**Driverless low-lift pallet mover, 1,500 kg**

**Who and why**
- Plants with narrow aisles that move the same pallets all day and want to free their drivers.
- We build 200 a year and sell through dealers, who install and repair the trucks with ordinary hand tools and a 500 kg workshop crane.

**Load**
- 1,500 kg, centred 600 mm from the fork heels.
- Nine-footed plastic pallet, 980 wide and 1,160 long. Its feet are 92 high. The opening on each side of the middle feet runs from 85 to 312 from the pallet's centreline.
- Carry the feet at least 100 clear of the floor.

**Size**
- No wider than the pallet.
- Length at most 1,750; turning radius at most 1,550.
- Must pass a 2,300 doorway.
- Finds its way by the building, without floor tracks; goods along the aisles stand up to 1,800 high.
- Mass at most 450 kg with battery.

**Duty**
- At least 1.1 m/s laden on the level; 3% ramps laden.
- 6 hours between charges, on 48 V.
- Indoors, smooth floor, 0 to 40 °C.
- Fits our existing charging dock: two sprung contacts, 27 apart one above the other, centred 118 above the floor, 40 A.

**Safety**
- ISO 3691-4, including the 200 mm test piece lying on the floor.
- No moving parts within reach of a finger.

**Cost**
- At most €9,000 to make, and at most €20,000 of tooling in all.

**Shop and suppliers**
- We have sheet and plate cutting, bending, welding, sawing, turning, milling, grinding and coating. Regular suppliers cast, forge, mould, cut gears, heat-treat and assemble electronics; dealers in drives, hydraulics and sensors deliver from stock.

**Design reasoning**

**1. What the brief asks of the structure**

The load weighs 14.7 kN. With about 140 kg of fork frame and linkage, the lift must raise 16.1 kN. A counterbalanced truck fails at once: 1,500 kg at 0.6 m is 900 kg m, while a 450 kg truck acting half a metre behind its front wheels gives 225. So rollers in the fork tips must carry the load, inside a 92 mm opening.

With the forks down, their top is at 85, which leaves 7 under the pallet. Rollers of 84 stay 1 below that face. Each fork is 180 wide and centred 200 from the middle, with 25 free on the inside and 22 on the outside.

**2. A drive that fits the length**

Of the 1,750 allowed, the forks take 1,160, the fork frame behind the body up to 114 and the bumper 22. That leaves 454 for the body. A common drive unit with a lying motor sweeps a radius of about 265. Even with 33 of that sweep let through the rear wall, it needs 497.

I therefore stand the motor upright on the steering axis, and the body is 285 deep. The motor is fixed and the gearbox turns round its pinion, so none of the motor's leads bends.

- Traction needs 370 N for rolling at 2% and 556 N for the ramp, at 1,888 kg. That is 926 N × 0.115 m = 106 N m.
- The 5 N m motor gives 5 × 28 × 0.9 = 126 N m, and 1.29 m/s at 3,000 rpm.
- The wheel carries about 7 kN laden; the gearbox is rated for 1,120 kg.
- Turning the wheel on the spot takes about 0.7 × 7 kN × 0.025 m = 120 N m. The steering motor gives 1.27 × 215 × 0.85 = 232 N m.
- The steering's 400 N m peak puts 400 / 0.123 = 3.25 kN on the ring's teeth. With their 20° pressure angle the pinion's shaft sees 3.46 kN, against the 3.5 kN that the reducer's bearings are rated for. That is too close to pass yet: the steering drive's current limit must be set to hold this peak, and the maker must confirm the rating at the pinion's middle.

Slewing ring, reducer, motor and angle encoder sit on one 12 mm drive plate. It is screwed under the welded shelf and never welded, so its seats, milled in one set-up, keep the gears' centre distances.

Sheet guards under the plate keep a 12 mm test finger out of the gears' meshes. A guard that stopped beside the ring's teeth would leave over 14 at the steering pinion. The pinion's guard therefore reaches in under the teeth, leaves 7 at most, and goes on after the drive unit. The encoder's gear has a shallower guard of its own, 3 above the gearbox's steering lug.

Two sprung casters, 544 apart, steady the body. Shims above them come out as the drive tyre wears.

**3. One cylinder lifts heel and tips**

A cylinder in each fork would need its flow matched to the other's. One central cylinder is simpler: its 45 mm ram needs 16,100 / 1,590 = 10.1 MPa, and about 2% more at the top of the stroke. A pressure switch stops the lift at 12 MPa (19.1 kN), and the relief valve opens at 13 MPa (20.7 kN).

To keep the fork frame upright, vertical rails would need long machined tracks. Upper and lower links do the same with cut plates, pins and bushes. A 35 mm cross shaft pinned to both lower links makes both forks rise together under an off-centre load.

Each lower link pushes a rod, which swings the roller lever down. Each fork's rollers carry about 5.5 kN, so the rod sees 5.5 × 140 / 35 = 22 kN.

- The rod is 30 mm C45. Over 868 between pins it buckles at about 107 kN.
- Its eye bush bears 22,000 / (20 × 30) = 37 MPa, against 60 allowed.
- Left- and right-hand M20 threads set the forks level through a window in the fork.

**4. Forks that take the load and the knocks**

The forks are 6 mm S355 channels, with 12 mm stiffeners inside both walls that end 100 beyond the lever pin. Their noses narrow to 100, fall 18 from above and rise 10 from below, to find the opening. A tube under the fork's top keeps the tip sensor's lead away from rod and rollers.

**5. Eyes above the goods, eyes near the floor**

A navigation scanner on the low body would see only stacked goods. I put it on a two-post gantry, with its window starting at 2,002: above the 1,800 goods and below the doorway. The posts also carry the stop buttons and the wiring.

The obstacle scanner looks through a slot in the front, half a degree nose down, to stay under the top of the 200 test piece. A sensing edge covers front and sides. With the forks leading, tip sensors watch and speed is held to 0.3 m/s.

**6. Closing the gap where the lift works**

Links and cylinder move between body and fork frame. Side covers on the fork frame rise inside angles on the wall, with a 4 mm slot. A rolling fabric curtain shuts the top. The fork frame's moving edges keep 25 from the flat of the rear wall.

**7. Power and leads**

A mean of 280 W for 6 hours is 1,680 Wh, or 88% of a 48 V, 40 Ah battery. Two copper bars meet the dock, and a contactor keeps them dead until the truck has docked.

Leads to the forks hang in a U of about 48 radius between two clamps. The lift hose makes a half loop of 80 radius, against its least of 75.

**8. Made without dies**

At 200 a year, press dies or moulds for the body would use up the €20,000 for tooling. The cost aim therefore decides for cut and formed steel, with catalogue drives, hydraulics and sensors.

- **Chassis, fork frame, links:** S355 plate, cut, welded, then reamed or bored in line, because welding pulls holes out of line.
- **Body and canopy:** 2 mm DC01, rolled at bows and corners, with a folded 3 mm canopy floor. Edges that a hand meets are broken.
- **Posts, tubes, rods:** sawn from stock and drilled.
- **Pins:** 42CrMo4, turned, hardened where they run, and ground; they run in PTFE-lined bushes that need no grease.
- **Bogie and drive plates:** cut, then milled at their seats.
- **Charging plate:** milled laminate, with copper bars and sleeves.
- **Bought:** gearbox, slewing ring, motors, wheels, casters, cylinder, power pack, battery, sensors, controls.

**9. Assembly and service**

1. Weld, bore and coat the frames; press in the bushes.
2. Screw the drive plate under its shelf; add drive unit, pinion guard, steering, casters, power pack and motor.
3. Build links, rods, levers and bogies aside, and pin them into the forks.
4. Pin forks, links and cylinder to the chassis; level the forks; fit the guards.
5. Fit gantry, electrical plate and leads, then the shell.
6. Fit scanner and battery through the front opening and close the cover.

The side covers and the angles on the wall come off to reach the fork frame's link pins. Two M16 eye bolts in the fork frame's cap plate take the dealer's crane. The brake's release screws free a dead truck.

**10. Check against the brief**

- **1,500 kg at 600:** to be tested. Cylinder, rods and bushes have margin. I estimate under 90 MPa in the fork and 45 MPa in the lead tube, which is welded to it and bends with it. The tube is the place to watch under proof load.
- **Pallet fit:** met, 85 in 92 high and 180 in 227 wide.
- **Feet clear of the floor:** met, 205 − 92 = 113, against 100.
- **Width:** met, 774 over the bumper, against the pallet's 980.
- **Length:** met, 1,581 of 1,750 at the links' longest reach.
- **Turning radius:** met, about 1,370 of 1,550 with the wheel at 90°.
- **Doorway and sight:** met, 2,049 high under 2,300, seeing from 2,002 over goods of 1,800.
- **Mass:** 388 kg estimated, against 450; to be weighed.
- **Dealers' means:** the estimated mass suits the 500 kg crane; repair with ordinary hand tools is to be tried.
- **Speed and ramp:** 1.29 m/s and 126 N m against 106 by calculation; to be tested.
- **6 hours:** to be tested, as it rests on the assumed 280 W. At that mean a battery aged below 88% of its capacity falls short, so its size must be checked for the end of its life.
- **0 to 40 °C:** to be tested.
- **Dock:** position met, bars 27 apart, centred at 118; heating at 40 A to be tested. The bars lie 22 behind the bumper's front; whether the dock's contacts reach that far is still to be checked.
- **ISO 3691-4:** to be tested, with the 200 test piece lying on the floor. With the forks leading, the sensors see only a line ahead of each tip; whether that and 0.3 m/s satisfy the standard must be worked out before release.
- **Finger safety:** missed. On empty forks a 12 mm test finger reaches rod, lever and rollers through the fork's window, where the sinking fork can shear it. Before release, the fork windows need thin, removable covers on top of the forks, within the 7 under the pallet, with smaller rollers and trimmed levers to clear them. Their sizes have still to be worked out together: under the load a 2 mm cover would sag about 1.1 over the 132 wide window, and the levers pass only 1 below it. The model has none of this yet. The steering pinion and the encoder's gear are out of the finger's reach, as no gap into their guards is over 7. The ring's other teeth stay open, and with the wheel at 90° the steering lug closes to 7 from its buffer. With the forks up, a hand can reach there from under the fork frame, so this trap, and the lower links that are just as open from below, need guards before release, which the model doesn't have.
- **Cost:** not costed, neither the €9,000 to make nor the €20,000 of tooling; both sums are due before release. Cut and formed steel and catalogue units serve it. Line boring the welded frames still needs its own set-up.

design.py (build123d, millimetres) builds the pieces and their assembly, and ends with product, the parts list, where each made piece names the folder of its shop programs. Its other words: bodies: what moves as one, the first standing still; joins: how the copies of a body hold; joints: a tree, each at 0 in the pose drawn; stops: copies that meet at the end of a range; loops: pins that close a linkage; couples: gears, screws, belts and cables; rolls: how it runs on the floor; springs: their two ends; cables: drawn only; order: each copy with the way it comes from, and how far; show: about six seconds of the product at work; along: threaded on before the wire is fixed; slings: cloth or cord fast to two bodies; carries: the load of its use; yearly: how many are made in a year; spec: the ratings, loads, sizes and flows of such a product; drives: what moves each axis; tools: tool points with their payload; unit: two parts of one bought reducer or screw. Part 1 of 5:

FILE: design.py
"""Driverless low-lift pallet mover, 1,500 kg: steered drive wheel, hydraulic link lift, scanner gantry.

x runs across, y from the body toward the fork tips, z up; y = 0 is the body's rear face.
"""
from functools import cache
from math import acos, asin, atan2, cos, degrees, dist, hypot, pi, radians, sin, tan

from build123d import *


SIDES = (-1, 1)
LEAD_IN = 0.5
EDGE_BREAK = 0.25  # on the cut edges of large pieces that a hand meets; small ones are tumbled
CLEAR = {3: 3.4, 4: 4.5, 5: 5.5, 6: 6.6, 8: 9, 10: 11}  # clearance holes, ISO 273 medium
PITCH = {3: 0.5, 4: 0.7, 5: 0.8, 6: 1, 8: 1.25, 10: 1.5, 16: 2, 20: 2.5}  # ISO 261 coarse

# Body shell
HALF_WIDTH, DEPTH, SHELL_BOTTOM, DECK_TOP, SKIN = 365, 285, 32, 645, 2
BOW_X, BOW_ANGLE, BOW_RADIUS, CORNER_RADIUS = 175, 11, 170, 82
CREASE_Y, SLOPE, CREASE_RADIUS = -110, 35, 5
COVER_BOTTOM, COVER_TOP, COVER_BACK, SEAM = 176, 491, -103, 1.5
SLOT_HALF, SLOT_TOP, NOTCH_HALF, NOTCH_TOP = 137, 213, 38, 252
HOOD_BACK, RECESS_BACK, SCANNER_TOP = -150, -217, 262
CRADLE, CRADLE_SCREWS, CRADLE_SLOT = (72, 56, 44, 3), 28, 8  # width, legs, height, sheet
VENT_WIDTH, VENT_LENGTH, VENT_PITCH, VENT_TOP, VENT_STEP, VENT_ROWS = 3, 42, 65, 404, 10, 11
GILL_LENGTH, GILL_Y, GILL_Z, GILL_STEP, GILL_ROWS = 22, (-73, -35), (481, 334, 187), 15, 5
PULL_Y, PULL_Z, PULL_SIZE, PULL_POCKET, PULL_SCREWS = -149, 331, (32, 122), (22, 84), 102
COVER_SCREW_X, COVER_SCREW_Y, COVER_SCREW_INSET = 149, -116, 10
COVER_TAB, SHELL_TAB = (18, 40, 5), (30, 30, 6)
SHELL_TAB_Z, FOOT_TAB_X = (100, 590), 146
RATING_AT, RATING_SIZE, RATING_RIVETS = (-64, 590), (100, 74, 1), (88, 62)
BUMPER_HEIGHT, BUMPER_DEPTH = 34, 22
BUMPER_SCREW_Z, BUMPER_SCREW_X, BUMPER_SCREW_Y = 58, (-120, 0, 120), (-40, -150)
BUMPER_LEAD_X, BUMPER_OUTLET = -90, 3
CHARGE_Z, CHARGE_WINDOW, CHARGE_SCREWS = 118, (142, 71), (164, 52)
CHARGE_PLATE, CONTACT_POCKET, CONTACT_NUT, CABLE_LUG = (184, 84, 12), 4, 4.7, (24, 1.5)
CONTACT_SLEEVE, SLEEVE_PRESS, CONTACT_WASHER = (10, 8.5), 0.06, (11, 5.3, 1.2)  # DIN 6796 washer
CONTACT, CONTACT_PITCH, CONTACT_SCREWS, CONTACT_RADIUS = (90, 18, 6), 27, 60, 5
LAMP_Z, LAMP_WINDOW = 128, ((-53, -26, 3), (44, -26, 4), (54, 26, 4), (-32, 26, 45))
LED_ROWS, LED_PITCH, LED_STEP, LED_END, LED_LEAN = (7, 7, 6, 5), 13.5, 13, 38, 3
LAMP_SIZE, LAMP_STUDS, LAMP_STUD, LENS, BOARD = (108, 84), (84, 68), (10, 15), 3, 1.6

# Console: places are measured down the slope from the crease
SCREEN_DOWN, SCREEN_SIZE, SCREEN_GLASS = 117, (204, 162), (168, 124)
SCREEN_BODY, SCREEN_CLAMP_PITCH = (188, 146, 38), 90
BUTTON_X, BUTTON_DOWN, BUTTON_HOLE = 156, (52, 116, 180), 22.3  # IEC 60947-5-1 panel hole
ANTENNA_X, ANTENNA_Y, ANTENNA_HOLE = 28, -42, 6.5  # SMA bulkhead
ANTENNA_PLATE = (76, 20, 1)
PENDANT_AT, PENDANT_SIZE = (168, -62), (112, 52, 32)

# Gantry
POST_X, POST_SECTION, POST_WALL, POST_RADIUS = 252, (40, 60), 4, 6
POST_BOTTOM, POST_SCREW_Z = 525, (545, 606, 667, 728)
BRACKET_TOP, BRACKET_LEG, BRACKET, BRACKET_PLAY = 744, 34, 4, 0.6
NUT_BAR = (25, 10)
STOP_Z, STOP_BOX, STOP_FLANGE, STOP_SCREWS, STOP_SHEET = 1261, (56, 96, 51), 15, (28, 113), 2
CANOPY_HALF, CANOPY_FRONT, CANOPY_BACK, CANOPY_BOTTOM, CANOPY_TOP = 278, -270, -11, 1880, 1975
CANOPY_BOW_X, CANOPY_ANGLE, CANOPY_RADIUS = 156, 40, 100
GUSSET_FRONT, GUSSET_BACK, GUSSET_BOTTOM, GUSSET_RADIUS = -172, -66, 1828, 150
FLOOR_Z, FLOOR, FLOOR_STEM, FLOOR_BAR, FLOOR_EAR = 1895, 3, 85, -80, -106
FLOOR_HOLE, FLOOR_HOLES, FLOOR_HOLES_Y = 5, (84, 3), -146
ROOF_WINDOW, ROOF_WINDOW_AT = (44, 52), (242, -50)
LIDAR_Y, LIDAR_Z, LIDAR_BASE, LIDAR_SCREWS = -125, 1934, 106, 86
WELD_NUT = (10, 4)  # DIN 929 M5
BEACON_Y, BEACON_THREAD = -48, 16
CANOPY_WAY = (250, -47)

# Chassis, all
WALL, BASE, SHELF, WEB = 12, 20, 12, 25
CHASSIS_PLAY, WEB_FRONT, WEB_TOP = 2, -178, 562
PLATE_Z, PLATE, PLATE_TAIL, SEAM_ROOM, PLATE_SCREWS = 302, 12, (45, 10), 10, ((164, -72), (160, -198))
SHELF_NOSE, SHELF_TONGUE, SHELF_TAIL, SHELF_OPENING, DRIVE_OPENING = -214, 104, 62, (95, 93), 120
CASTER_SHELF_Z, CASTER_SHELF_FRONT, CASTER_SHELF_NOTCH = 168, -222, (236, -128)
LINK_OPENING, LINK_OPENING_TOP, LINK_WINDOW_Z = 36, 252, (360, 544)
CABLE_HOLE, WEB_WAY, WEB_WAY_AT = 26, 24, (-46, 517)
FORK_LEAD_AT, HOME_LEAD_AT, FORK_LEADS = (143, 570), (62, 364), (5, 4, 4, 4)
LEAD_CLAMP, LEAD_CLAMP_SCREWS, LEAD_STAND, LEAD_PITCH = (50, 14, 23), 40, 17, 8
LEAD_CLAMP_AT = ((134, 500), (60, 440))  # on the rear wall and on the fork frame; level with each other at half lift
LEAD_LEG = 25  # the least straight length of lead under each clamp, at either end of the stroke

# Guards over the lift and the steering ring, all. ISO 13854 asks 25 for a finger where parts close; ISO 13857 allows a slot of 4 next to them
SIDE_COVER, SIDE_GAP, SIDE_GUARD, SIDE_GUARD_SCREW, GUARD_SCREW_PITCH = 3, 4, (23, 60), 14, 170
CURTAIN, CURTAIN_DROP, CURTAIN_RADIUS, CURTAIN_STRIP, CURTAIN_SCREW_PITCH = 1, 40, 14, (12, 3), 112

# Drive and steering, all
STEER_Y, STEER_RANGE, WHEEL, WHEEL_WIDTH, WHEEL_SCREWS = -92, 90, 230, 75, (86, 5)
GEARBOX_HEAD, GEARBOX_TOP, RING_SPIGOT, GEARBOX_NECK, COUNTERSHAFT_X = 232, 272, 275, (44, 298), -60
SPUR_RATIO, BEVEL_RATIO, REDUCER_RATIO = 4, 7, 35
MODULE, RING_TEETH, PINION_TEETH, BACKLASH = 2, 123, 20, 0.15
RING_BORE, RING_RACE, RING_PILOT, RING_TEETH_Z, RING_INNER_SCREWS, RING_OUTER_SCREWS = 146, 187, 2, 278, (166, 6), (212, 8)
PINION_ANGLE, PINION_Z, PINION_WIDTH, PINION_BORE, ROTOR_SHAFT = 200, 270, 30, 16, 14
KEY, KEYWAY = 5, 2.3  # DIN 6885 key 5 x 5
REDUCER_PILOT, REDUCER_SCREWS, REDUCER_CLOCK, REDUCER_BODY, REDUCER_HEIGHT, SERVO_SCREWS = 50, (76, 4), -10, 64, 80, (70, 4)
MOTOR_PILOT, MOTOR_SCREWS = 95, (126, 4)
ANGLE_TEETH, ANGLE_STEP, ANGLE_GEAR_Z, ANGLE_PILOT, ANGLE_SCREWS, ANGLE_BODY = 20, 48, (282, 294), 46, (55, 3), (42, 50)  # the encoder's gear meshes 48 teeth from the pinion
LUG_ANGLE, LUG_RADIUS, BUFFER_RADIUS, BUFFER_SWING, HOME_RADIUS = 65, 140, 139, 102, 134
BUFFER, BUFFER_CORE, BUFFER_LENGTH, BUFFER_THREAD, BUFFER_TAPPED = 24, 20, 46, 10, 16
GUARD_HALF, GUARD_INNER, GUARD_FLOOR, GUARD_FLANGE, TRAY_SCREW = 30, (-24, -16), 257, 16, (5, 40)  # inner edge under the ring's teeth, and beside them
ENCODER_GUARD_HALF, ENCODER_GUARD_FLOOR, ENCODER_GUARD_SCREWS = 26, 275, ((-6, 36), (14, 36))  # between the steering lug and the gear
TERMINAL_BOX, TERMINAL_FACE, TERMINAL_Z, CORE, CORE_PITCH = (30, 36), 70, 395, 7, 8
CASTER_AT, CASTER_WHEEL, CASTER_TRAIL, CASTER_WAY, CASTER_PLATE, CASTER_BOLTS = (272, -176), 90, 22, 150, (106, 86, 8), (80, 60)
CASTER_SHIM, CASTER_SHIMS, CASTER_PIVOT, CASTER_STOP, CASTER_TRAVEL = 2, 2, (-32, 62), (8, 22), (-6, 15)
SPRING_WIRE, SPRING_OUTER, SPRING_X, SPRING_Z = 4, 22, 37, (56, 126)

# Forks and lift, all. Heights are those with the forks down
STROKE, LIFTED = 120, 35
FORK_X, FORK_LENGTH, FORK_WIDTH, FORK_TOP, FORK_DEPTH, FORK_SHEET, FORK_RADIUS = 200, 1160, 180, 85, 60, 6, 8
NOSE_LENGTH, NOSE_TIP, NOSE_DROP, NOSE_RISE, SENSOR_THREAD, SENSOR_LENGTH, SENSOR_SUNK = 100, 100, 18, 10, 12, 58, 2
FORK_WINDOW = ((60, 540), (132, 720), (96, 900), (96, 1046))  # width from each place on: over rod, lever and rollers
BACK, BACK_TOP, BACK_HALF, CAP, ROD_NOTCH, LIFTING_EYE, LIFTING_EYE_X = 15, 585, 297, 15, (44, 79), 16, 100  # threads for DIN 580 eye bolts
CHEEK, CHEEK_GAP, CHEEK_HALF, CHEEK_BOTTOM = 15, 96, 34, 45
CHEEK_FRONT, CHEEK_NOSE = -14, -28  # these keep a finger's 25 mm from the rear wall through the stroke
STIFFENER = (900, 44, 12)
LINK, LINK_PLATE, LINK_END, LINK_PLAY, HEEL_PIN_Z, PIVOT_Y, UPPER_RISE = 160, 12, 22, 0.5, 92, -95, 300
LINK_SPACER, LINK_SPACER_AT, CRANK, CRANK_ANGLE = 16, 125.5, 49, -21
SHAFT, HEEL_TUBE, SHAFT_PIN, SHAFT_PIN_ANGLE = 35, 50, 12, 125
LEVER_Y, LEVER_Z, LEVER, LEVER_CRANK, LEVER_CRANK_ANGLE, LEVER_GAP, TUBE = 800, 30, 140, 37, -19, 104, 30
PIN, PIN_PLAY, PIN_HEAD, PULL_THREAD = 20, 0.05, 7, (6, 12)
KEEPER, KEEPER_EDGE, KEEPER_SCREW, KEEPER_PLAY = (20, 24, 3), 6, 19, 0.2
PIN_GROOVE, SET_SCREW, SET_SCREW_ANGLES = (17, 4.15), (6, 10), (170, 0)  # ISO 4028; at the lever's crank and at its tip
BUSH, BUSH_PRESS, BUSH_FLANGE, SHORT_BUSH, LONG_BUSH = 23, 0.05, (30, 1.5), 10, 20  # ISO 3547 wrapped bushes
SHAFT_BUSH, SHAFT_BUSH_FLANGE, SHAFT_BUSH_LENGTH = 39, (47, 2), 14
ROD, ROD_THREAD, ROD_STUD, ROD_NUT, ROD_ADJUST, TOMMY = 30, 20, 70, (30, 10), 6, (10, 60)
STUD_DEPTH, ROD_TAPPED, END_TAPPED = 28, 34, 30
EYE, EYE_RADIUS, EYE_TAIL, EYE_NECK, YOKE, YOKE_TAIL = 30, 19, 90, (8, 46, 56), (70, 30, 100), 55
ROLLER, ROLLER_WIDTH, BOGIE_HALF, BOGIE_PLATE, ROLLER_SPACER, SPIGOT, AXLE_THREAD = 84, 80, 56, 8, 1.7, (14, 3), (6, 18)
ROLLER_PLAY = 0.3  # at each end, so that the bogie plates seat on the axle's shoulders and never clamp the bearings
BOGIE_STOP, BOGIE_STOP_RADIUS, BOGIE_STOP_ANGLE, BOGIE_SWING = (6, 20), 27, 113, 35
BEARING, BEARING_WIDTH, BEARING_SPLIT = 47, 14, 28.6  # 6204
FOOT_PIN, HEAD_PIN, BARREL, RAM, CYLINDER_EYE = (36, 348), (0, 563), 60, 45, 20
FOOT_RIB, FOOT_RIB_RADIUS, FOOT_RIB_TOP = 8, 8, 460
PORT, PORT_DEPTH, BARREL_PORT, BANJO, FERRULE = 14, 12, (-16, 34, 72), 24, (18, 55)  # ISO 9974 ports M14 x 1.5
PIPE_AT, PIPE, PIPE_WALL, PIPE_SEAT, PIPE_NUT, PIPE_THREAD, ELBOW_LEG = (-98, 365), 10, 1.5, 11, (19, 15), 16, 22  # ISO 8434-1 couplings L10
HOSE, HOSE_END, HOSE_RADIUS, HOSE_TOP = 12, 50, 80, 540
SWITCH_Z, FLAG, SWITCH_GAP, SWITCH_EARLY, SWITCH_LENGTH = 425, (30, 20, 6), 2, 3, 70
CAMERA_Z, CAMERA_WINDOW, CAMERA_SCREWS, HEEL_SENSOR = 128, (72, 26), 96, (95, 122)
CONDUIT, CONDUIT_BORE, CONDUIT_LENGTH = 10, 8, 1040

# Supply and control, all
BATTERY_AT, BATTERY_SIZE, BATTERY_SCREWS = (294.5, -123), (115, 222, 308), ((336, 230), (336, 430))
BATTERY_SOCKET, BATTERY_PLUG = (-36.5, -122.5, 175), (36, 16, 45)
PACK_AT, PACK_Z, PACK_WIDTH, PACK_SCREWS, PACK_KEY_HOLE = (-294, -65), 375, 104, ((-336, 385), (-275, 385)), 10
PANEL_SIZE, PANEL_Z, PANEL_SCREWS = (424, 170, 4), 413, (2 * FORK_X, 130)
FAN_AT, FAN_SCREWS, FAN_HOLE = (0, -42), 71.5, 76
IO_AT, IO_SIZE, IO_SCREWS, IO_STANDOFF = (0, 45), (130, 72), (122, 64), 10
PANEL_WAY = (-84, 14)
IO_ROW, IO_EDGE, PLUG_HEIGHT, LAMP_PLUG = 26, 57, 7, (-24, 34)
IO_OUTPUTS = ("left lamp", "beacon", "speaker", "valve", "pump", "fan", "precharge", "right lamp", "supply")
IO_INPUTS = ("forks down", "forks up", "steering zero", "overload", "docked", "heel")
IO_PLUGS = {**{name: (13 * (k - 4), -IO_ROW) for k, name in enumerate(IO_OUTPUTS)}, **{name: (12 * (k - 2.5), IO_ROW) for k, name in enumerate(IO_INPUTS)},
            "left console": (-46, IO_ROW), "right console": (46, IO_ROW), "CAN in": (IO_EDGE, 0), "CAN out": (-IO_EDGE, 0)}
EAR = 12
# units with two ears: middle on their plate, body (width, height, depth), ears upright
TRACTION_DRIVE = ((122, 420), (88, 136, 42), True)
COMPUTER = ((30, 578), (170, 84, 48), False)
STEERING_DRIVE = ((-162, -26), (52, 88, 36), True)
SPEAKER = ((-88, -42), (62, 56, 28), True)
SAFETY_RELAY = ((-130, 58), (84, 40, 56), False)
MAIN_CONTACTOR = ((85, -42), (46, 56, 52), True)
CHARGE_CONTACTOR = ((152, -42), *MAIN_CONTACTOR[1:])
FUSE_HOLDER = ((130, 17), (80, 22, 28), False)
CONVERTER = ((130, 58), (84, 44, 34), False)
BRANCH_FUSES = PRECHARGE = ((0, 250), (22, 60, 28), True)
DOCK_MONITOR = ((160, -215), (46, 30, 28), False)

# The load
PALLET, PALLET_DECK, PALLET_FOOT, FOOT_HEIGHT, SLEEVE, SLEEVE_HEIGHT, LID_HEIGHT = (980, 1160), 47, (170, 170), 92, (940, 1144), 925, 40
SLEEVE_FLAP, SLEEVE_CORNER = (580, 325), 20
LID_RIB, LID_RIB_INSET, LID_STRAP, LID_STRAP_INSET = 14, 14, 36, 185

# Sizes that follow
REAR = -WALL
INNER_FRONT = SKIN - DEPTH
POST_Y = REAR - BRACKET - BRACKET_PLAY - POST_SECTION[1] / 2
POST_FACE = POST_X + POST_SECTION[0] / 2
PLATE_TOP = PLATE_Z + PLATE
SHELF_TOP = PLATE_TOP + SHELF
ANTENNA_Z = DECK_TOP + ANTENNA_PLATE[2]
CURTAIN_Z, SIDE_GUARD_X = BACK_TOP + CAP + LIFTED, BACK_HALF + SIDE_COVER + SIDE_GAP
CAP_DEPTH = CHEEK_HALF - CHEEK_NOSE + BACK
HOSE_X, PIPE_START = -BARREL_PORT[2] - BANJO / 2, PACK_AT[0] + PACK_WIDTH / 2 + PIPE_SEAT
PIPE_LENGTH = HOSE_X - PIPE_NUT[1] - PIPE_START
FACET_RUN = HALF_WIDTH - BOW_X
FACET_MIDDLE = (FACET_RUN / cos(radians(BOW_ANGLE)) + BOW_RADIUS * tan(radians(BOW_ANGLE / 2)) - CORNER_RADIUS * tan(radians(45 - BOW_ANGLE / 2))) / 2
CLEVIS, UPPER_CLEVIS = EYE / 2 + LINK_PLAY, WEB / 2 + BUSH_FLANGE[1] + LINK_PLAY
FORK_INSIDE = FORK_WIDTH / 2 - FORK_SHEET
BOGIE_INSIDE = ROLLER_WIDTH / 2 + ROLLER_SPACER + ROLLER_PLAY
GRIPS = {"link": 2 * (CLEVIS + LINK_PLATE), "lever": FORK_WIDTH - 1, "bogie": LEVER_GAP + 2 * LINK_PLATE}
GROOVE_AT = {"lever": FORK_INSIDE - STIFFENER[2] / 2, "bogie": (LEVER_GAP + LINK_PLATE) / 2}
TUBE_LENGTH = 2 * (FORK_INSIDE - STIFFENER[2] - BUSH_FLANGE[1] - LINK_PLAY)
HEEL_TUBE_LENGTH = CHEEK_GAP - 2 * (SHAFT_BUSH_FLANGE[1] + LINK_PLAY)
SHAFT_LENGTH = 2 * (FORK_X + CHEEK) + CHEEK_GAP
SWITCH_X = CHEEK_GAP / 2 + CHEEK - FORK_X + FLAG[0] / 2
TIP_SENSOR_Z = FORK_TOP - (FORK_DEPTH + NOSE_DROP - NOSE_RISE + FORK_SHEET / 2) / 2
SCANNER_BACK = RECESS_BACK - SKIN
CONDUIT_X, CONDUIT_Z = FORK_X - FORK_INSIDE + FORK_RADIUS, FORK_TOP - FORK_SHEET - CONDUIT / 2
CASTER_TOP = CASTER_SHELF_Z - CASTER_SHIMS * CASTER_SHIM
CASTER_AXLE = (CASTER_TRAIL, CASTER_WHEEL / 2)


def polar(radius, angle, about=(0, 0)):
    return about[0] + radius * cos(radians(angle)), about[1] + radius * sin(radians(angle))


def heading(a, b):
    return degrees(atan2(b[1] - a[1], b[0] - a[0]))


def lever_angle(lift):
    """The roller lever's angle to the fork that keeps the rollers on the floor."""
    return -degrees(asin((lift + LEVER_Z - ROLLER / 2) / LEVER))


def link_angle(lift):
    return degrees(asin((lift - STROKE / 2) / LINK))


def head_pin(lift):
    return PIVOT_Y + LINK * cos(radians(link_angle(lift))) + HEAD_PIN[0], HEAD_PIN[1] + lift


def extension(lift):
    """How far the ram stands out from its place as drawn."""
    return dist(FOOT_PIN, head_pin(lift)) - dist(FOOT_PIN, head_pin(LIFTED))


def caster_angle(rise):
    """How far a caster's arm swings when its wheel rises."""
    return degrees(asin((CASTER_AXLE[1] + rise - CASTER_PIVOT[1]) / dist(CASTER_PIVOT, CASTER_AXLE))) - heading(CASTER_PIVOT, CASTER_AXLE)


# The lift's pins (y, z) as drawn
LINK_ANGLE, LEVER_ANGLE = link_angle(LIFTED), lever_angle(LIFTED)
LOWER_PIVOT = (PIVOT_Y, HEEL_PIN_Z + STROKE / 2)
UPPER_PIVOT = (PIVOT_Y, LOWER_PIVOT[1] + UPPER_RISE)
HEEL_PIVOT = polar(LINK, LINK_ANGLE, LOWER_PIVOT)
BACK_PIVOT = polar(LINK, LINK_ANGLE, UPPER_PIVOT)
CRANK_PIN = polar(CRANK, LINK_ANGLE + CRANK_ANGLE - 90, HEEL_PIVOT)
HEEL = HEEL_PIVOT[0] + CHEEK_HALF + BACK
LEVER_PIVOT = (HEEL + LEVER_Y, LEVER_Z + LIFTED)
LEVER_CRANK_PIN = polar(LEVER_CRANK, LEVER_ANGLE + 90 - LEVER_CRANK_ANGLE, LEVER_PIVOT)
BOGIE_PIVOT = polar(LEVER, LEVER_ANGLE, LEVER_PIVOT)
BOGIE_STOP_AT = polar(BOGIE_STOP_RADIUS, BOGIE_STOP_ANGLE, (LEVER, 0))
RAM_PIN = head_pin(LIFTED)
ROD_ANGLE, ROD_SPAN = heading(CRANK_PIN, LEVER_CRANK_PIN), dist(CRANK_PIN, LEVER_CRANK_PIN)
ROD_LENGTH = round(ROD_SPAN - EYE_TAIL - YOKE_TAIL - 2 * (ROD_NUT[1] + ROD_ADJUST))  # between its ends, with room to adjust
LINK_CRANK = polar(CRANK, CRANK_ANGLE - 90, (LINK, 0))
CRANK_KEEPER = heading(LINK_CRANK, (0, 0))
LEVER_PINS = [polar(LEVER_CRANK, 90 - LEVER_CRANK_ANGLE), (LEVER, 0)]
CYLINDER_CLOSED = dist(FOOT_PIN, head_pin(0))
PINION_AT = polar(MODULE * (RING_TEETH + PINION_TEETH) / 2, PINION_ANGLE, (0, STEER_Y))
ANGLE_HEADING = PINION_ANGLE + 360 * ANGLE_STEP / RING_TEETH
ANGLE_AT = polar(MODULE * (RING_TEETH + ANGLE_TEETH) / 2, ANGLE_HEADING, (0, STEER_Y))
BUFFERS = [polar(BUFFER_RADIUS, LUG_ANGLE + s * BUFFER_SWING, (0, STEER_Y)) for s in SIDES]
HOME_AT = polar(HOME_RADIUS, LUG_ANGLE, (0, STEER_Y))


# Sketches and features

def grid(pitch, about=(0, 0)):
    """The four corners of a hole pattern."""
    return [(about[0] + i * pitch[0] / 2, about[1] + j * pitch[1] / 2) for i in SIDES for j in SIDES]


def bolt_circle(pattern, start=0, about=(0, 0)):
    return [polar(pattern[0] / 2, start + 360 * k / pattern[1], about) for k in range(pattern[1])]


def ears(unit, about=None):
    """The two screw holes of a unit."""
    (x, y), (width, height, _), upright = about or unit[0], *unit[1:]
    return [(x, y + s * (height + EAR) / 2) if upright else (x + s * (width + EAR) / 2, y) for s in SIDES]


def fan_grille(about=(0, 0)):
    """Slots too narrow for a finger."""
    return [slot((2 * ((FAN_HOLE / 2) ** 2 - (abs(y) + 2) ** 2) ** 0.5 // 1, 7), (about[0], about[1] + y)) for y in range(-30, 31, 10)]


def both_sides(half):
    """A left half before the given right half."""
    return [(-p[0], *p[1:]) for p in reversed(half)] + list(half)


def rounded(corners):
    """A polygon; a corner with a third number is rounded to that radius."""
    edges, ends = [], []
    for before, corner, after in zip([corners[-1], *corners], corners, [*corners[1:], corners[0]]):
        at = Vector(*corner[:2])
        if len(corner) < 3:
            ends.append((at, None, at))
            continue
        u, v = ((Vector(*p[:2]) - at).normalized() for p in (before, after))
        half = acos(u.dot(v)) / 2
        ends.append((at + u * (corner[2] / tan(half)), at + (u + v).normalized() * (corner[2] / sin(half) - corner[2]), at + v * (corner[2] / tan(half))))
    for (start, middle, end), following in zip(ends, [*ends[1:], ends[0]]):
        if middle is not None:
            edges.append(Edge.make_three_point_arc(start, middle, end))
        if (following[0] - end).length > 1e-6:
            edges.append(Edge.make_line(end, following[0]))
    face = Face(Wire(edges))
    return face if face.normal_at().Z > 0 else -face


def shifted(path, by):
    """An open path moved to its left, with its radii."""
    ways = [(Vector(*b[:2]) - Vector(*a[:2])).normalized() for a, b in zip(path, path[1:])]
    moved = []
    for corner, u, v in zip(path, [ways[0], *ways], [*ways, ways[-1]]):
        at = Vector(*corner[:2]) + Vector(-u.Y - v.Y, u.X + v.X) * (by / (1 + u.dot(v)))
        moved.append((at.X, at.Y, *(r - by * (1 if u.cross(v).Z > 0 else -1) for r in corner[2:])))
    return moved


def strip(path, thickness):
    """The section of a bent sheet that lies left of the path."""
    return rounded([*path, *reversed(shifted(path, thickness))])


def lobes(*circles):
    """The outline round circles (x, y, radius), given anticlockwise."""
    normals = [heading(a, b) - degrees(acos((a[2] - b[2]) / dist(a[:2], b[:2]))) for a, b in zip(circles, [*circles[1:], circles[0]])]
    edges = []
    for k, (c, following) in enumerate(zip(circles, [*circles[1:], circles[0]])):
        start, end = normals[k - 1], normals[k]
        edges.append(Edge.make_three_point_arc(*(polar(c[2], a, c) for a in (start, start + (end - start) % 360 / 2, end))))
        edges.append(Edge.make_line(polar(c[2], end, c), polar(following[2], end, following)))
    return Face(Wire(edges))


def gear(teeth, turned=0):
    """Involute teeth of 20 degrees, the first on the x axis."""
    pitch_radius = MODULE * teeth / 2
    base, root, tip = pitch_radius * cos(radians(20)), pitch_radius - 1.25 * MODULE, pitch_radius + MODULE
    involute = lambda r: degrees(tan(acos(min(base / r, 1))) - acos(min(base / r, 1)))
    half = lambda r: 90 / teeth - degrees(BACKLASH / 2 / pitch_radius) + involute(pitch_radius) - involute(r)
    radii, edges = (max(base, root), (max(base, root) + tip) / 2, tip), []
    for k in range(teeth):
        middle = turned + 360 * k / teeth
        up, down = ([polar(r, middle + s * half(r)) for r in radii] for s in SIDES)
        foot, next_foot = polar(root, middle + half(root)), polar(root, middle + 360 / teeth - half(root))
        if base > root:
            edges += [Edge.make_line(polar(root, middle - half(root)), up[0]), Edge.make_line(down[0], foot)]
        edges += [Edge.make_three_point_arc(*up), Edge.make_three_point_arc(up[2], polar(tip, middle), down[2]), Edge.make_three_point_arc(*down),
                  Edge.make_three_point_arc(foot, polar(root, middle + 180 / teeth), next_foot)]
    return Face(Wire(edges))


def pad(size, at=(0, 0), radius=0):
    return rounded([(at[0] + i * size[0] / 2, at[1] + j * size[1] / 2, *([radius] if radius else [])) for i, j in ((-1, -1), (1, -1), (1, 1), (-1, 1))])


def slot(size, at=(0, 0)):
    return pad(size, at, min(size) / 2)


def discs(diameter, places):
    return [Face(Wire.make_circle(diameter / 2, Plane((*at, 0)))) for at in places]


def prism(faces, start, end, on=Plane.XY, mode=Mode.ADD):
    """Extrudes sketch faces between two heights above a plane."""
    faces = faces if isinstance(faces, list) else [faces]
    extrude([on.offset(start) * face for face in faces], amount=end - start, dir=on.z_dir, mode=mode)


def cut(faces, start, end, on=Plane.XY):
    prism(faces, start, end, on, Mode.SUBTRACT)


def boss(diameter, start, end, places=((0, 0),), on=Plane.XY):
    prism(discs(diameter, places), start, end, on)


def bore(diameter, start, end, places=((0, 0),), on=Plane.XY):
    cut(discs(diameter, places), start, end, on)


def turned(profile, mode=Mode.ADD):
    """Revolves a half section of (radius, z) corners about z."""
    revolve(Plane.XZ * rounded(profile), Axis.Z, mode=mode)


def seat(diameter, start, end, places=((0, 0),), on=Plane.XY):
    """A reamed hole with a lead-in at both mouths."""
    radius, mouth = diameter / 2, diameter / 2 + LEAD_IN
    for at in places:
        plane = Plane(on.from_local_coords(at), on.x_dir, on.z_dir)
        half = rounded([(0, start), (mouth, start), (radius, start + LEAD_IN), (radius, end - LEAD_IN), (mouth, end), (0, end)])
        revolve(plane * (Plane.XZ * half), Axis(plane.origin, plane.z_dir), mode=Mode.SUBTRACT)


def countersink(screw, top, places, on=Plane.XY):
    """The seat of an ISO 10642 head."""
    with Locations(*(on.offset(top).location * Pos(*at) for at in places)):
        Cone(CLEAR[screw] / 2, 1.12 * screw, 1.12 * screw - CLEAR[screw] / 2, align=(Align.CENTER, Align.CENTER, Align.MAX), mode=Mode.SUBTRACT)


def break_edges(piece, thickness, size, welded=lambda at: False, open_holes=()):
    """Breaks a sheet's cut edges, a plate's corners and the holes of these diameters; not butt seams, nor holes under a screw or grommet. Size 0 leaves the blank as cut."""
    if not size:
        return
    normals = {}
    for face in piece.faces():
        for edge in face.edges():
            normals.setdefault(edge, []).append(face.normal_at(edge @ 0.5))

    def raw(edge, a, b):
        if edge.is_closed and edge.length < pi * (CABLE_HOLE + 1):
            return round(edge.length / pi, 2) in open_holes
        if abs(edge.length - thickness) < 0.001:
            return thickness > FORK_SHEET and not piece.part.is_inside(edge @ 0.5 + (a - b) * size)
        return not welded(edge @ 0.5)

    chamfer([edge for edge, pair in normals.items() if abs(pair[0].dot(pair[-1])) < 0.1 and raw(edge, *pair)], size)


def radial(at, angle):
    """A plane through a pin's axis, from which a hole runs out at that angle."""
    return Plane((*at, 0), x_dir=(0, 0, 1), z_dir=(*polar(1, angle), 0))


def walls(form, back):
    """The upright faces of a form, without its open back."""
    return [f for f in form.faces() if abs(f.normal_at().Z) < 1e-3 and f.center().Y < back - 1 and f.normal_at().Y < 0.5]


def hexagon(flats):
    return rounded([polar(flats / 2 / cos(pi / 6), 60 * k) for k in range(6)])


def plan(half, front, back, bow_x, angle, bow_radius, corner_radius):
    """The outside of a bowed band, from its left rear end round the front."""
    return both_sides([(bow_x, front, bow_radius), (half, front + (half - bow_x) * tan(radians(angle)), corner_radius), (half, back)])


BODY_PLAN = plan(HALF_WIDTH, -DEPTH, 0, BOW_X, BOW_ANGLE, BOW_RADIUS, CORNER_RADIUS)
CANOPY_PLAN = plan(CANOPY_HALF, CANOPY_FRONT, CANOPY_BACK, CANOPY_BOW_X, CANOPY_ANGLE, CANOPY_RADIUS, CANOPY_RADIUS)
FRONT = Plane.XZ.offset(DEPTH)
FLANKS = [Plane((s * HALF_WIDTH, 0, 0), x_dir=(0, s, 0), z_dir=(s, 0, 0)) for s in SIDES]
FACETS = [Plane((s * polar(FACET_MIDDLE, BOW_ANGLE, (BOW_X, -DEPTH))[0], polar(FACET_MIDDLE, BOW_ANGLE, (BOW_X, -DEPTH))[1], LAMP_Z),
                x_dir=polar(1, s * BOW_ANGLE), z_dir=polar(1, s * BOW_ANGLE - 90)) for s in SIDES]
CONSOLE = Plane((0, CREASE_Y, DECK_TOP), x_dir=(1, 0, 0), z_dir=(0, -sin(radians(SLOPE)), cos(radians(SLOPE))))
COVER_SCREWS = [(FRONT, (0, COVER_TOP - COVER_SCREW_INSET), 0), *((FRONT, (s * COVER_SCREW_X, COVER_BOTTOM + COVER_SCREW_INSET), 180) for s in SIDES),
                *((flank, (s * COVER_SCREW_Y, PULL_Z), -90 * s) for s, flank in zip(SIDES, FLANKS))]
BUMPER_SCREWS = [*((FRONT, (x, BUMPER_SCREW_Z)) for x in BUMPER_SCREW_X), *((flank, (s * y, BUMPER_SCREW_Z)) for s, flank in zip(SIDES, FLANKS) for y in BUMPER_SCREW_Y)]
BUTTONS = [(s * BUTTON_X, -down) for s in SIDES for down in BUTTON_DOWN]
ANTENNAS = [(s * ANTENNA_X, ANTENNA_Y) for s in SIDES]
FOOT_TABS = [(s * FOOT_TAB_X, INNER_FRONT + SHELL_TAB[1] / 2) for s in SIDES]
WALL_TABS = [(s * (HALF_WIDTH - SKIN - SHELL_TAB[0] / 2), z) for s in SIDES for z in SHELL_TAB_Z]
CONTACTS = [(0, s * CONTACT_PITCH / 2) for s in SIDES]
SCANNER_SCREWS = [(s * 22, SCANNER_TOP - 14) for s in SIDES]
ROOF_Y, CRADLE_Z = (RECESS_BACK + INNER_FRONT) / 2, SCANNER_TOP - CRADLE[2] / 2 - SKIN
CRADLE_HOLES = [(ROOF_Y + s * CRADLE_SCREWS / 2, CRADLE_Z) for s in SIDES]
LIFT_SWITCHES = [(SWITCH_X, SWITCH_Z + lift + s * (FLAG[1] / 2 - SWITCH_EARLY)) for s, lift in zip(SIDES, (0, STROKE))]
SWITCH_FACE = PIVOT_Y + LINK * cos(radians(link_angle(0))) + CHEEK_FRONT - SWITCH_GAP
WALL_WAYS = [FORK_LEAD_AT, HOME_LEAD_AT, (HOSE_X, HOSE_TOP)]
TRAY_HOLES = [polar(s * TRAY_SCREW[1], PINION_ANGLE + 90, polar(TRAY_SCREW[0], PINION_ANGLE, PINION_AT)) for s in SIDES] + [
    polar(y, ANGLE_HEADING + 90, polar(x, ANGLE_HEADING, ANGLE_AT)) for x, y in ENCODER_GUARD_SCREWS]
PLATE_THREADS = {4: TRAY_HOLES + bolt_circle(ANGLE_SCREWS, about=ANGLE_AT), 5: bolt_circle(REDUCER_SCREWS, REDUCER_CLOCK, PINION_AT),
                 6: bolt_circle(MOTOR_SCREWS, 45, (0, STEER_Y))}
GUARD_SCREW_ROW = [(k - 1.5) * GUARD_SCREW_PITCH for k in range(4)]
SIDE_GUARD_Z, SIDE_COVER_Z = (SHELL_BOTTOM + CURTAIN_Z) / 2, (FORK_TOP - FORK_DEPTH + BACK_TOP + CAP) / 2
SIDE_GUARD_HOLES = [(s * (SIDE_GUARD_X + SIDE_GUARD_SCREW), SIDE_GUARD_Z + z) for s in SIDES for z in GUARD_SCREW_ROW]
SIDE_COVER_HOLES = [(-BACK / 2, SIDE_COVER_Z + z) for z in GUARD_SCREW_ROW]
CURTAIN_SCREW_ROW = [(k - 2.5) * CURTAIN_SCREW_PITCH for k in range(6)]
CURTAIN_EDGES = (-CURTAIN_STRIP[0] / 2, HEEL - CAP_DEPTH + CURTAIN_STRIP[0] / 2)
LEAD_CLAMP_HOLES = [[(x + s * LEAD_CLAMP_SCREWS / 2, z) for s in SIDES] for x, z in LEAD_CLAMP_AT]
PANEL_UNITS = (STEERING_DRIVE, SPEAKER, SAFETY_RELAY, MAIN_CONTACTOR, CHARGE_CONTACTOR, FUSE_HOLDER, CONVERTER)


# Body shell

def lamp_window(side):
    return rounded([(side * x, y, r) for x, y, r in LAMP_WINDOW])


def led_places(side):
    """The lamp's LEDs, row by row from the bottom."""
    return [[(side * (LED_END + row * LED_LEAN - k * LED_PITCH), (row - 1.5) * LED_STEP) for k in range(count)] for row, count in enumerate(LED_ROWS)]


@cache
def body_form():
    """The room inside the shell, up to the deck's top face."""
    with BuildPart() as form:
        prism(rounded(shifted(BODY_PLAN, SKIN)), SHELL_BOTTOM, DECK_TOP)
        split(bisect_by=CONSOLE, keep=Keep.BOTTOM)
    return form.part


def hood_seam(at):
    return abs(at.Y - HOOD_BACK) < 0.1 and at.Z > COVER_TOP


@cache
def make_body_shell(edge_break=EDGE_BREAK):
    """Skirt and side walls in one rolled sheet, open for the front cover and the hood band."""
    with BuildPart() as shell:
        thicken(walls(body_form(), 0), amount=SKIN)
        cut(rounded([(-DEPTH - 1, COVER_BOTTOM - SEAM), (COVER_BACK + SEAM, COVER_BOTTOM - SEAM, 4), (COVER_BACK + SEAM, COVER_TOP + SEAM, 4),
                     (HOOD_BACK, COVER_TOP + SEAM), (HOOD_BACK, DECK_TOP), (-DEPTH - 1, DECK_TOP)]),
            -HALF_WIDTH - 1, HALF_WIDTH + 1, Plane.YZ)
        cut([pad(CHARGE_WINDOW, (0, CHARGE_Z), 2), *discs(CLEAR[4], grid(CHARGE_SCREWS, (0, CHARGE_Z)))], -SKIN, 0, FRONT)
        for side, flank, facet in zip(SIDES, FLANKS, FACETS):
            cut([slot((GILL_LENGTH, VENT_WIDTH), (side * y, z + (row - GILL_ROWS // 2) * GILL_STEP)) for y in GILL_Y for z in GILL_Z for row in range(GILL_ROWS)], -SKIN, 0, flank)
            cut(lamp_window(side), -SKIN - 1, 1, facet)
        bore(3.2, -SKIN, 0, grid(RATING_RIVETS, RATING_AT), FLANKS[1])
        bore(8, -SKIN, 0, [(BUMPER_LEAD_X, BUMPER_SCREW_Z)], FRONT)
        for face, at in BUMPER_SCREWS:
            bore(CLEAR[5], -SKIN, 0, [at], face)
        break_edges(shell, SKIN, edge_break, hood_seam)
    return shell.part


@cache
def make_hood_band(edge_break=EDGE_BREAK):
    """Between front cover and console; butt welded to the side walls and ground flush."""
    with BuildPart() as band:
        thicken(walls(body_form(), 0), amount=SKIN)
        split(bisect_by=Plane.XY.offset(COVER_TOP + SEAM))
        split(bisect_by=Plane.XZ.offset(-HOOD_BACK))
        break_edges(band, SKIN, edge_break, hood_seam)
    return band.part


@cache
def make_deck(edge_break=EDGE_BREAK):
    """Flat deck and sloping console, let into the shell; notched for the posts."""
    inside = HALF_WIDTH - SKIN
    foot = polar(-DEPTH, SLOPE, (CREASE_Y, DECK_TOP))
    console = body_form().faces().filter_by(lambda f: f.normal_at().dot(CONSOLE.z_dir) > 0.999)[0]
    with BuildPart() as deck:
        prism(strip([(0, DECK_TOP), (CREASE_Y, DECK_TOP, CREASE_RADIUS), foot], SKIN), -inside, inside, Plane.YZ)
        cut((pad((2 * HALF_WIDTH, DEPTH), (0, -DEPTH / 2 - 10)) - CONSOLE.to_local_coords(console)).faces()[0], -SKIN - 1, 1, CONSOLE)
        cut([pad((POST_SECTION[0] + 8, 166), (s * (POST_X + 2), 0), 4) for s in SIDES], DECK_TOP - SKIN, DECK_TOP)
        bore(ANTENNA_HOLE, DECK_TOP - SKIN, DECK_TOP, ANTENNAS)
        cut([pad((SCREEN_BODY[0] + 1, SCREEN_BODY[1] + 1), (0, -SCREEN_DOWN), 1), *discs(BUTTON_HOLE, BUTTONS)], -SKIN, 0, CONSOLE)
        break_edges(deck, SKIN, edge_break)
    return deck.part


@cache
def make_front_cover(edge_break=EDGE_BREAK):
    vents = [slot((VENT_LENGTH, VENT_WIDTH), ((k - (2 + row % 2) / 2) * VENT_PITCH, VENT_TOP - row * VENT_STEP)) for row in range(VENT_ROWS) for k in range(3 + row % 2)]
    notch = both_sides([(SLOT_HALF, COVER_BOTTOM - 1), (SLOT_HALF, SLOT_TOP, 2), (NOTCH_HALF, SLOT_TOP), (NOTCH_HALF, NOTCH_TOP, 2)][::-1])
    with BuildPart() as cover:
        prism(strip(plan(HALF_WIDTH, -DEPTH, COVER_BACK, BOW_X, BOW_ANGLE, BOW_RADIUS, CORNER_RADIUS), SKIN), COVER_BOTTOM, COVER_TOP)
        fillet(cover.edges().filter_by(Axis.X).group_by(Axis.Y)[-1], 3)
        cut([*vents, rounded(notch)], -SKIN, 0, FRONT)
        for side, flank in zip(SIDES, FLANKS):
            at = (side * PULL_Y, PULL_Z)
            cut([pad((PULL_POCKET[0] + 1, PULL_POCKET[1] + 1), at, 6), *discs(CLEAR[4], [(at[0], at[1] + s * PULL_SCREWS / 2) for s in SIDES])], -SKIN, 0, flank)
        for face, at, _ in COVER_SCREWS:
            bore(CLEAR[5], -SKIN, 0, [at], face)
        break_edges(cover, SKIN, edge_break)
    return cover.part


@cache
def make_cover_tab():
    """Welded behind the shell's edge; takes a cover screw at its origin."""
    with BuildPart() as tab:
        prism(pad(COVER_TAB[:2], (0, COVER_TAB[1] / 2 - COVER_TAB[0] / 2), 2), -COVER_TAB[2], 0)
        bore(5, -COVER_TAB[2], 0)
    return tab.part


@cache
def make_shell_tab():
    with BuildPart() as tab:
        prism(pad(SHELL_TAB[:2]), 0, SHELL_TAB[2])
        bore(6, 0, SHELL_TAB[2])
    return tab.part


@cache
def make_foot_tab():
    """Screwed to the base plate from above, through the front cover's opening."""
    with BuildPart() as tab:
        prism(pad(SHELL_TAB[:2]), 0, SHELL_TAB[2])
        bore(CLEAR[6], 0, SHELL_TAB[2])
    return tab.part


@cache
def make_scanner_recess():
    """Tray behind the front slot: floor, two sides and a back."""
    top = COVER_BOTTOM - SEAM
    outside, bend = SLOT_HALF + SKIN, 2 * SKIN
    with BuildPart() as tray:
        prism(strip([(-outside, SLOT_TOP), (-outside, top - SKIN, bend), (outside, top - SKIN, bend), (outside, SLOT_TOP)], SKIN), -RECESS_BACK + bend, -INNER_FRONT, Plane.XZ)
        prism(strip([(INNER_FRONT, top - SKIN), (RECESS_BACK + SKIN, top - SKIN, bend), (RECESS_BACK + SKIN, SLOT_TOP)], SKIN), -SLOT_HALF + SKIN, SLOT_HALF - SKIN, Plane.YZ)
    return tray.part


@cache
def make_scanner_bracket():
    """Cradle round the scanner's back, clamped between the ears of the two roofs."""
    width, legs, height, thickness = CRADLE
    back = SCANNER_BACK + thickness
    with BuildPart() as bracket:
        prism(strip(both_sides([(width / 2, back, 2 * thickness), (width / 2, back - legs)])[::-1], thickness), CRADLE_Z - height / 2, CRADLE_Z + height / 2)
        bore(CLEAR[3], -back, -SCANNER_BACK, SCANNER_SCREWS, Plane.XZ)
        bore(4, -width / 2, width / 2, CRADLE_HOLES, Plane.YZ)
    return bracket.part


@cache
def make_recess_roof():
    """The slots in its ear tilt the scanner 7 degrees each way; its fan is set half a degree nose down, under the 200 test piece of ISO 3691-4."""
    half, ear = (RECESS_BACK - INNER_FRONT) / 2, CRADLE[0] / 2
    with BuildPart() as roof:
        prism(strip([(ear, NOTCH_TOP), (ear, SLOT_TOP, 2 * SKIN), (SLOT_HALF + SKIN, SLOT_TOP)], SKIN), -half, half, Plane.XZ)
        cut([slot((CLEAR[4], CRADLE_SLOT), (y - ROOF_Y, z)) for y, z in CRADLE_HOLES], ear, ear + SKIN, Plane.YZ)
    return roof.part


@cache
def make_charging_plate():
    """Insulating plate with a pocket for each contact."""
    screws = [(s * CONTACT_SCREWS / 2, y) for _, y in CONTACTS for s in SIDES]
    with BuildPart() as plate:
        prism(pad(CHARGE_PLATE[:2]), -CHARGE_PLATE[2], 0)
        cut([pad((CONTACT[0] + 0.6, CONTACT[1] + 0.6), at, CONTACT_RADIUS) for at in CONTACTS], -CONTACT_POCKET, 0)
        bore(CONTACT_SLEEVE[0], -CHARGE_PLATE[2], 0, screws)
        bore(CLEAR[4], -CHARGE_PLATE[2], 0, grid(CHARGE_SCREWS))
    return plate.part


@cache
def make_charging_contact():
    screws = [(s * CONTACT_SCREWS / 2, 0) for s in SIDES]
    with BuildPart() as contact:
        prism(pad(CONTACT[:2], radius=CONTACT_RADIUS), -CONTACT[2], 0)
        bore(CLEAR[5], -CONTACT[2], 0, screws)
        countersink(5, 0, screws)
    return contact.part


def sleeve_profile():
    radius, length = (CONTACT_SLEEVE[0] + SLEEVE_PRESS) / 2, CONTACT_SLEEVE[1]
    return [(radius - 0.3, 0), (radius, 0.3), (radius, length)]


@cache
def make_contact_sleeve():
    """Stands 0.5 out of the plate's back, so that bar, sleeve and lug are clamped copper to copper and no laminate is in the stack.."""
    with BuildPart() as sleeve:
        turned([(0, 0), *sleeve_profile(), (0, CONTACT_SLEEVE[1])])
        bore(CLEAR[5], 0, CONTACT_SLEEVE[1])
    return sleeve.part

@cache
def make_lamp_lens():
    with BuildPart() as lens:
        prism(pad(LAMP_SIZE, radius=4), 0, LENS)
        bore(LAMP_STUD[0] + 1, 0, LENS, grid(LAMP_STUDS))
    return lens.part


def board(size, holes):
    with BuildPart() as bare:
        prism(pad(size, radius=2), 0, BOARD)
        bore(3.2, 0, BOARD, grid(holes))
    return bare.part


@cache
def make_left_lamp_board():
    return board(LAMP_SIZE, LAMP_STUDS)


@cache
def make_right_lamp_board():
    return board(LAMP_SIZE, LAMP_STUDS)


@cache
def make_io_board():
    return board(IO_SIZE, IO_SCREWS)


@cache
def make_rating_plate():
    with BuildPart() as plate:
        prism(pad(RATING_SIZE[:2], radius=3), 0, RATING_SIZE[2])
        bore(3.2, 0, RATING_SIZE[2], grid(RATING_RIVETS))
    return plate.part


@cache
def make_antenna_plate():
    with BuildPart() as plate:
        prism(pad(ANTENNA_PLATE[:2], (0, ANTENNA_Y), 3), 0, ANTENNA_PLATE[2])
        bore(ANTENNA_HOLE, 0, ANTENNA_PLATE[2], ANTENNAS)
    return plate.part


# Gantry

@cache
def make_post():
    """Stock tube; the face toward +x carries the bracket's screws and the stop box."""
    width, depth = POST_SECTION
    wall = (width / 2 - POST_WALL, width / 2)
    with BuildPart() as post:
        prism(pad(POST_SECTION, radius=POST_RADIUS), POST_BOTTOM, FLOOR_Z)
        cut(pad((width - 2 * POST_WALL, depth - 2 * POST_WALL), radius=POST_RADIUS - POST_WALL), POST_BOTTOM, FLOOR_Z)
        bore(CLEAR[8], *wall, [(0, z) for z in POST_SCREW_Z], Plane.YZ)
        bore(4, *wall, grid(STOP_SCREWS, (0, STOP_Z)), Plane.YZ)
        bore(12, *wall, [(0, STOP_Z - 30)], Plane.YZ)  # the stop button's lead
    return post.part


@cache
def make_nut_bar():
    with BuildPart() as bar:
        prism(pad(NUT_BAR[::-1], (-NUT_BAR[1] / 2, 0)), POST_BOTTOM - 8, BRACKET_TOP)
        bore(8, -NUT_BAR[1], 0, [(0, z) for z in POST_SCREW_Z], Plane.YZ)
    return bar.part


@cache
def make_post_bracket():
    """Channel round the post's outer side; its inside face lies on x = 0."""
    half = POST_SECTION[1] / 2 + BRACKET_PLAY + BRACKET
    with BuildPart() as bracket:
        prism(strip([(BRACKET - BRACKET_LEG, -half), (BRACKET, -half, 2 * BRACKET), (BRACKET, half, 2 * BRACKET), (BRACKET - BRACKET_LEG, half)], BRACKET), POST_BOTTOM, BRACKET_TOP)
        bore(CLEAR[8], 0, BRACKET, [(0, z) for z in POST_SCREW_Z], Plane.YZ)
    return bracket.part


@cache
def make_canopy_band(edge_break=EDGE_BREAK):
    with BuildPart() as form:
        prism(rounded(shifted(CANOPY_PLAN, SKIN)), GUSSET_BOTTOM, CANOPY_TOP)
        cut(rounded([(CANOPY_FRONT, CANOPY_BOTTOM), (GUSSET_FRONT, CANOPY_BOTTOM, GUSSET_RADIUS), (GUSSET_BACK, GUSSET_BOTTOM), (CANOPY_FRONT, GUSSET_BOTTOM)]),
            -CANOPY_HALF, CANOPY_HALF, Plane.YZ)
    with BuildPart() as band:
        thicken(walls(form.part, CANOPY_BACK), amount=SKIN)
        break_edges(band, SKIN, edge_break)
    return band.part


@cache
def make_canopy_top(edge_break=EDGE_BREAK):
    with BuildPart() as top:
        prism(rounded(shifted(CANOPY_PLAN, SKIN)), 0, SKIN)
        cut([pad((LIDAR_BASE + 4, LIDAR_BASE + 4), (0, LIDAR_Y), 6), *(pad(ROOF_WINDOW, (s * ROOF_WINDOW_AT[0], ROOF_WINDOW_AT[1]), 3) for s in SIDES)], 0, SKIN)
        break_edges(top, SKIN, edge_break)
    return top.part


@cache
def make_canopy_floor(edge_break=EDGE_BREAK):
    """T-shaped plate on both posts; its rear edge is folded up to close the canopy."""
    inside, front = CANOPY_HALF - SKIN, CANOPY_FRONT + SKIN
    opening = [(FLOOR_STEM, front - 1), (FLOOR_STEM, FLOOR_BAR, 60), (POST_X - POST_SECTION[0] / 2, FLOOR_BAR, 4), (inside, FLOOR_EAR), (inside, front - 1)]
    with BuildPart() as floor:
        prism(strip([(front, 0), (CANOPY_BACK, 0, 2 * FLOOR), (CANOPY_BACK, CANOPY_TOP - SKIN - FLOOR_Z)], FLOOR), -inside, inside, Plane.YZ)
        cut([rounded([(s * x, *rest) for x, *rest in opening]) for s in SIDES], 0, FLOOR)
        bore(CABLE_HOLE, 0, FLOOR, both_sides([CANOPY_WAY]))  # leads from the posts
        bore(BEACON_THREAD + 0.4, 0, FLOOR, [(0, BEACON_Y)])
        bore(FLOOR_HOLE, 0, FLOOR, bolt_circle(FLOOR_HOLES, -90, (0, FLOOR_HOLES_Y)))
        break_edges(floor, FLOOR, edge_break)
    return floor.part


@cache
def make_scanner_seat():
    half, height = LIDAR_BASE / 2 + 7, LIDAR_Z - FLOOR_Z - FLOOR
    with BuildPart() as stool:
        prism(strip([(half, -height), (half, 0, 2 * FLOOR), (-half, 0, 2 * FLOOR), (-half, -height)], FLOOR), -LIDAR_BASE / 2, LIDAR_BASE / 2, Plane.XZ)
        bore(CLEAR[5], -FLOOR, 0, grid((LIDAR_SCREWS, LIDAR_SCREWS)))
        bore(CABLE_HOLE, -FLOOR, 0)
    return stool.part


@cache
def make_stop_box():
    """Hat section: its flanges lie on the post at z = 0."""
    width, height, depth = STOP_BOX
    hat = both_sides([(height / 2, depth, 2 * STOP_SHEET), (height / 2, STOP_SHEET, STOP_SHEET), (height / 2 + STOP_FLANGE, STOP_SHEET)])[::-1]
    with BuildPart() as box:
        prism(strip(hat, STOP_SHEET), -width / 2, width / 2, Plane.YZ)
        bore(BUTTON_HOLE, depth - STOP_SHEET, depth)
        bore(CLEAR[4], 0, STOP_SHEET, grid(STOP_SCREWS))
    return box.part


@cache
def make_stop_box_side():
    half, depth = STOP_BOX[1] / 2 - STOP_SHEET, STOP_BOX[2] - STOP_SHEET
    with BuildPart() as side:
        prism(rounded(both_sides([(half, depth, STOP_SHEET), (half, 0)])), -STOP_SHEET / 2, STOP_SHEET / 2)
    return side.part


# Chassis

@cache
def make_rear_wall(edge_break=EDGE_BREAK):
    half, top = HALF_WIDTH - SKIN - CHASSIS_PLAY, DECK_TOP - SKIN - CHASSIS_PLAY
    inner, outer = FORK_X - LINK_OPENING, FORK_X + LINK_OPENING
    edge = [(SHELF_TONGUE, SHELF_TOP), (SHELF_TONGUE, PLATE_TOP), (DRIVE_OPENING, PLATE_TOP, 6), (DRIVE_OPENING, SHELL_BOTTOM), (inner, SHELL_BOTTOM), (inner, LINK_OPENING_TOP, 6),
            (outer, LINK_OPENING_TOP, 6), (outer, SHELL_BOTTOM), (half, SHELL_BOTTOM), (half, top), (SIDE_GUARD_X, top), (SIDE_GUARD_X, CURTAIN_Z, 2)]
    window = (2 * LINK_OPENING, LINK_WINDOW_Z[1] - LINK_WINDOW_Z[0])
    with BuildPart() as wall:
        prism(rounded(both_sides(edge)), 0, WALL)
        cut([pad(window, (s * FORK_X, sum(LINK_WINDOW_Z) / 2), 6) for s in SIDES], 0, WALL)
        bore(CABLE_HOLE, 0, WALL, WALL_WAYS)
        bore(4, 0, WALL, LEAD_CLAMP_HOLES[0])
        bore(CLEAR[6], 0, WALL, WALL_TABS)
        bore(CLEAR[8], 0, WALL, BATTERY_SCREWS)
        bore(CLEAR[10], 0, WALL, PACK_SCREWS)
        bore(5, 0, WALL, ears(TRACTION_DRIVE) + ears(COMPUTER) + SIDE_GUARD_HOLES)
        bore(4, -CURTAIN_Z, 10 - CURTAIN_Z, [(x, -CURTAIN_EDGES[0]) for x in CURTAIN_SCREW_ROW], Plane.XZ)
        bore(SENSOR_THREAD, 0, WALL, LIFT_SWITCHES)
        break_edges(wall, WALL, edge_break)
    return wall.part


@cache
def make_base_plate(edge_break=EDGE_BREAK):
    """Ties the rear wall's legs together; open for the drive wheel, the casters and the rods."""
    outline = plan(HALF_WIDTH, -DEPTH, REAR, BOW_X, BOW_ANGLE, BOW_RADIUS, CORNER_RADIUS)
    with BuildPart() as base:
        prism(rounded(shifted(outline, SKIN + CHASSIS_PLAY)), 0, BASE)
        cut(lobes((0, STEER_Y, DRIVE_OPENING + 10), (0, 0, DRIVE_OPENING + 10)), 0, BASE)
        bore(CASTER_WAY, 0, BASE, [(s * CASTER_AT[0], CASTER_AT[1]) for s in SIDES])
        cut([pad((2 * LINK_OPENING, 80), (s * FORK_X, REAR), 6) for s in SIDES], 0, BASE)
        bore(6, BASE - 12, BASE, FOOT_TABS)
        bore(4, BASE - 8, BASE, ears(DOCK_MONITOR))
        break_edges(base, BASE, edge_break)
    return base.part


@cache
def make_web():
    """Side member, drawn in y and z: carries both link pivots, the shelves and the electrical plate."""
    low, panel_top = LOWER_PIVOT[1] - 28, PANEL_Z + PANEL_SIZE[1] / 2
    with BuildPart() as web:
        prism(rounded([(REAR, LINK_OPENING_TOP - 40), (PIVOT_Y + 30, low, 25), (PIVOT_Y - 30, low, 25), (WEB_FRONT, CASTER_SHELF_Z - 12, 10), (WEB_FRONT, panel_top, 6),
                       (PIVOT_Y - 10, panel_top, 20), (REAR - 56, WEB_TOP, 20), (REAR, WEB_TOP)]), -WEB / 2, WEB / 2)
        seat(BUSH, -WEB / 2, WEB / 2, [LOWER_PIVOT, UPPER_PIVOT])
        bore(WEB_WAY, -WEB / 2, WEB / 2, [WEB_WAY_AT, PIPE_AT])
        edge = Plane(origin=(WEB_FRONT, 0, 0), x_dir=(0, 0, -1), z_dir=(1, 0, 0))
        bore(6, 0, 18, [(0, PANEL_Z + s * PANEL_SCREWS[1] / 2) for s in SIDES], edge)
        bore(4, 0, 10, ears(BRANCH_FUSES), edge)
    return web.part


@cache
def make_drive_shelf():
    """Welded frame: the drive plate is screwed under it, and the cylinder's foot stands on its tail. Its opening keeps every seam away from the slewing ring's screws."""
    half, (ring, wing) = FORK_X - WEB / 2, SHELF_OPENING
    edge = [(half, SHELF_NOSE, 12), (half, REAR), (SHELF_TONGUE, REAR), (SHELF_TONGUE, 12, 20), (68, SHELF_TAIL, 20)]
    tip, near, far = wing / 2 - PINION_AT[0], PINION_AT[1] + wing / 2, PINION_AT[1] - wing / 2
    with BuildPart() as shelf:
        prism(rounded(both_sides(edge)), 0, SHELF)
        cut(rounded(both_sides([(ring, REAR + 3, 12), (ring, near, 10), (tip, near, wing / 2), (tip, far, wing / 2)])), 0, SHELF)
        bore(20, 0, SHELF, BUFFERS[1:])
        bore(10, 0, SHELF, both_sides(PLATE_SCREWS))
        bore(SENSOR_THREAD, 0, SHELF, [HOME_AT])
    return shelf.part
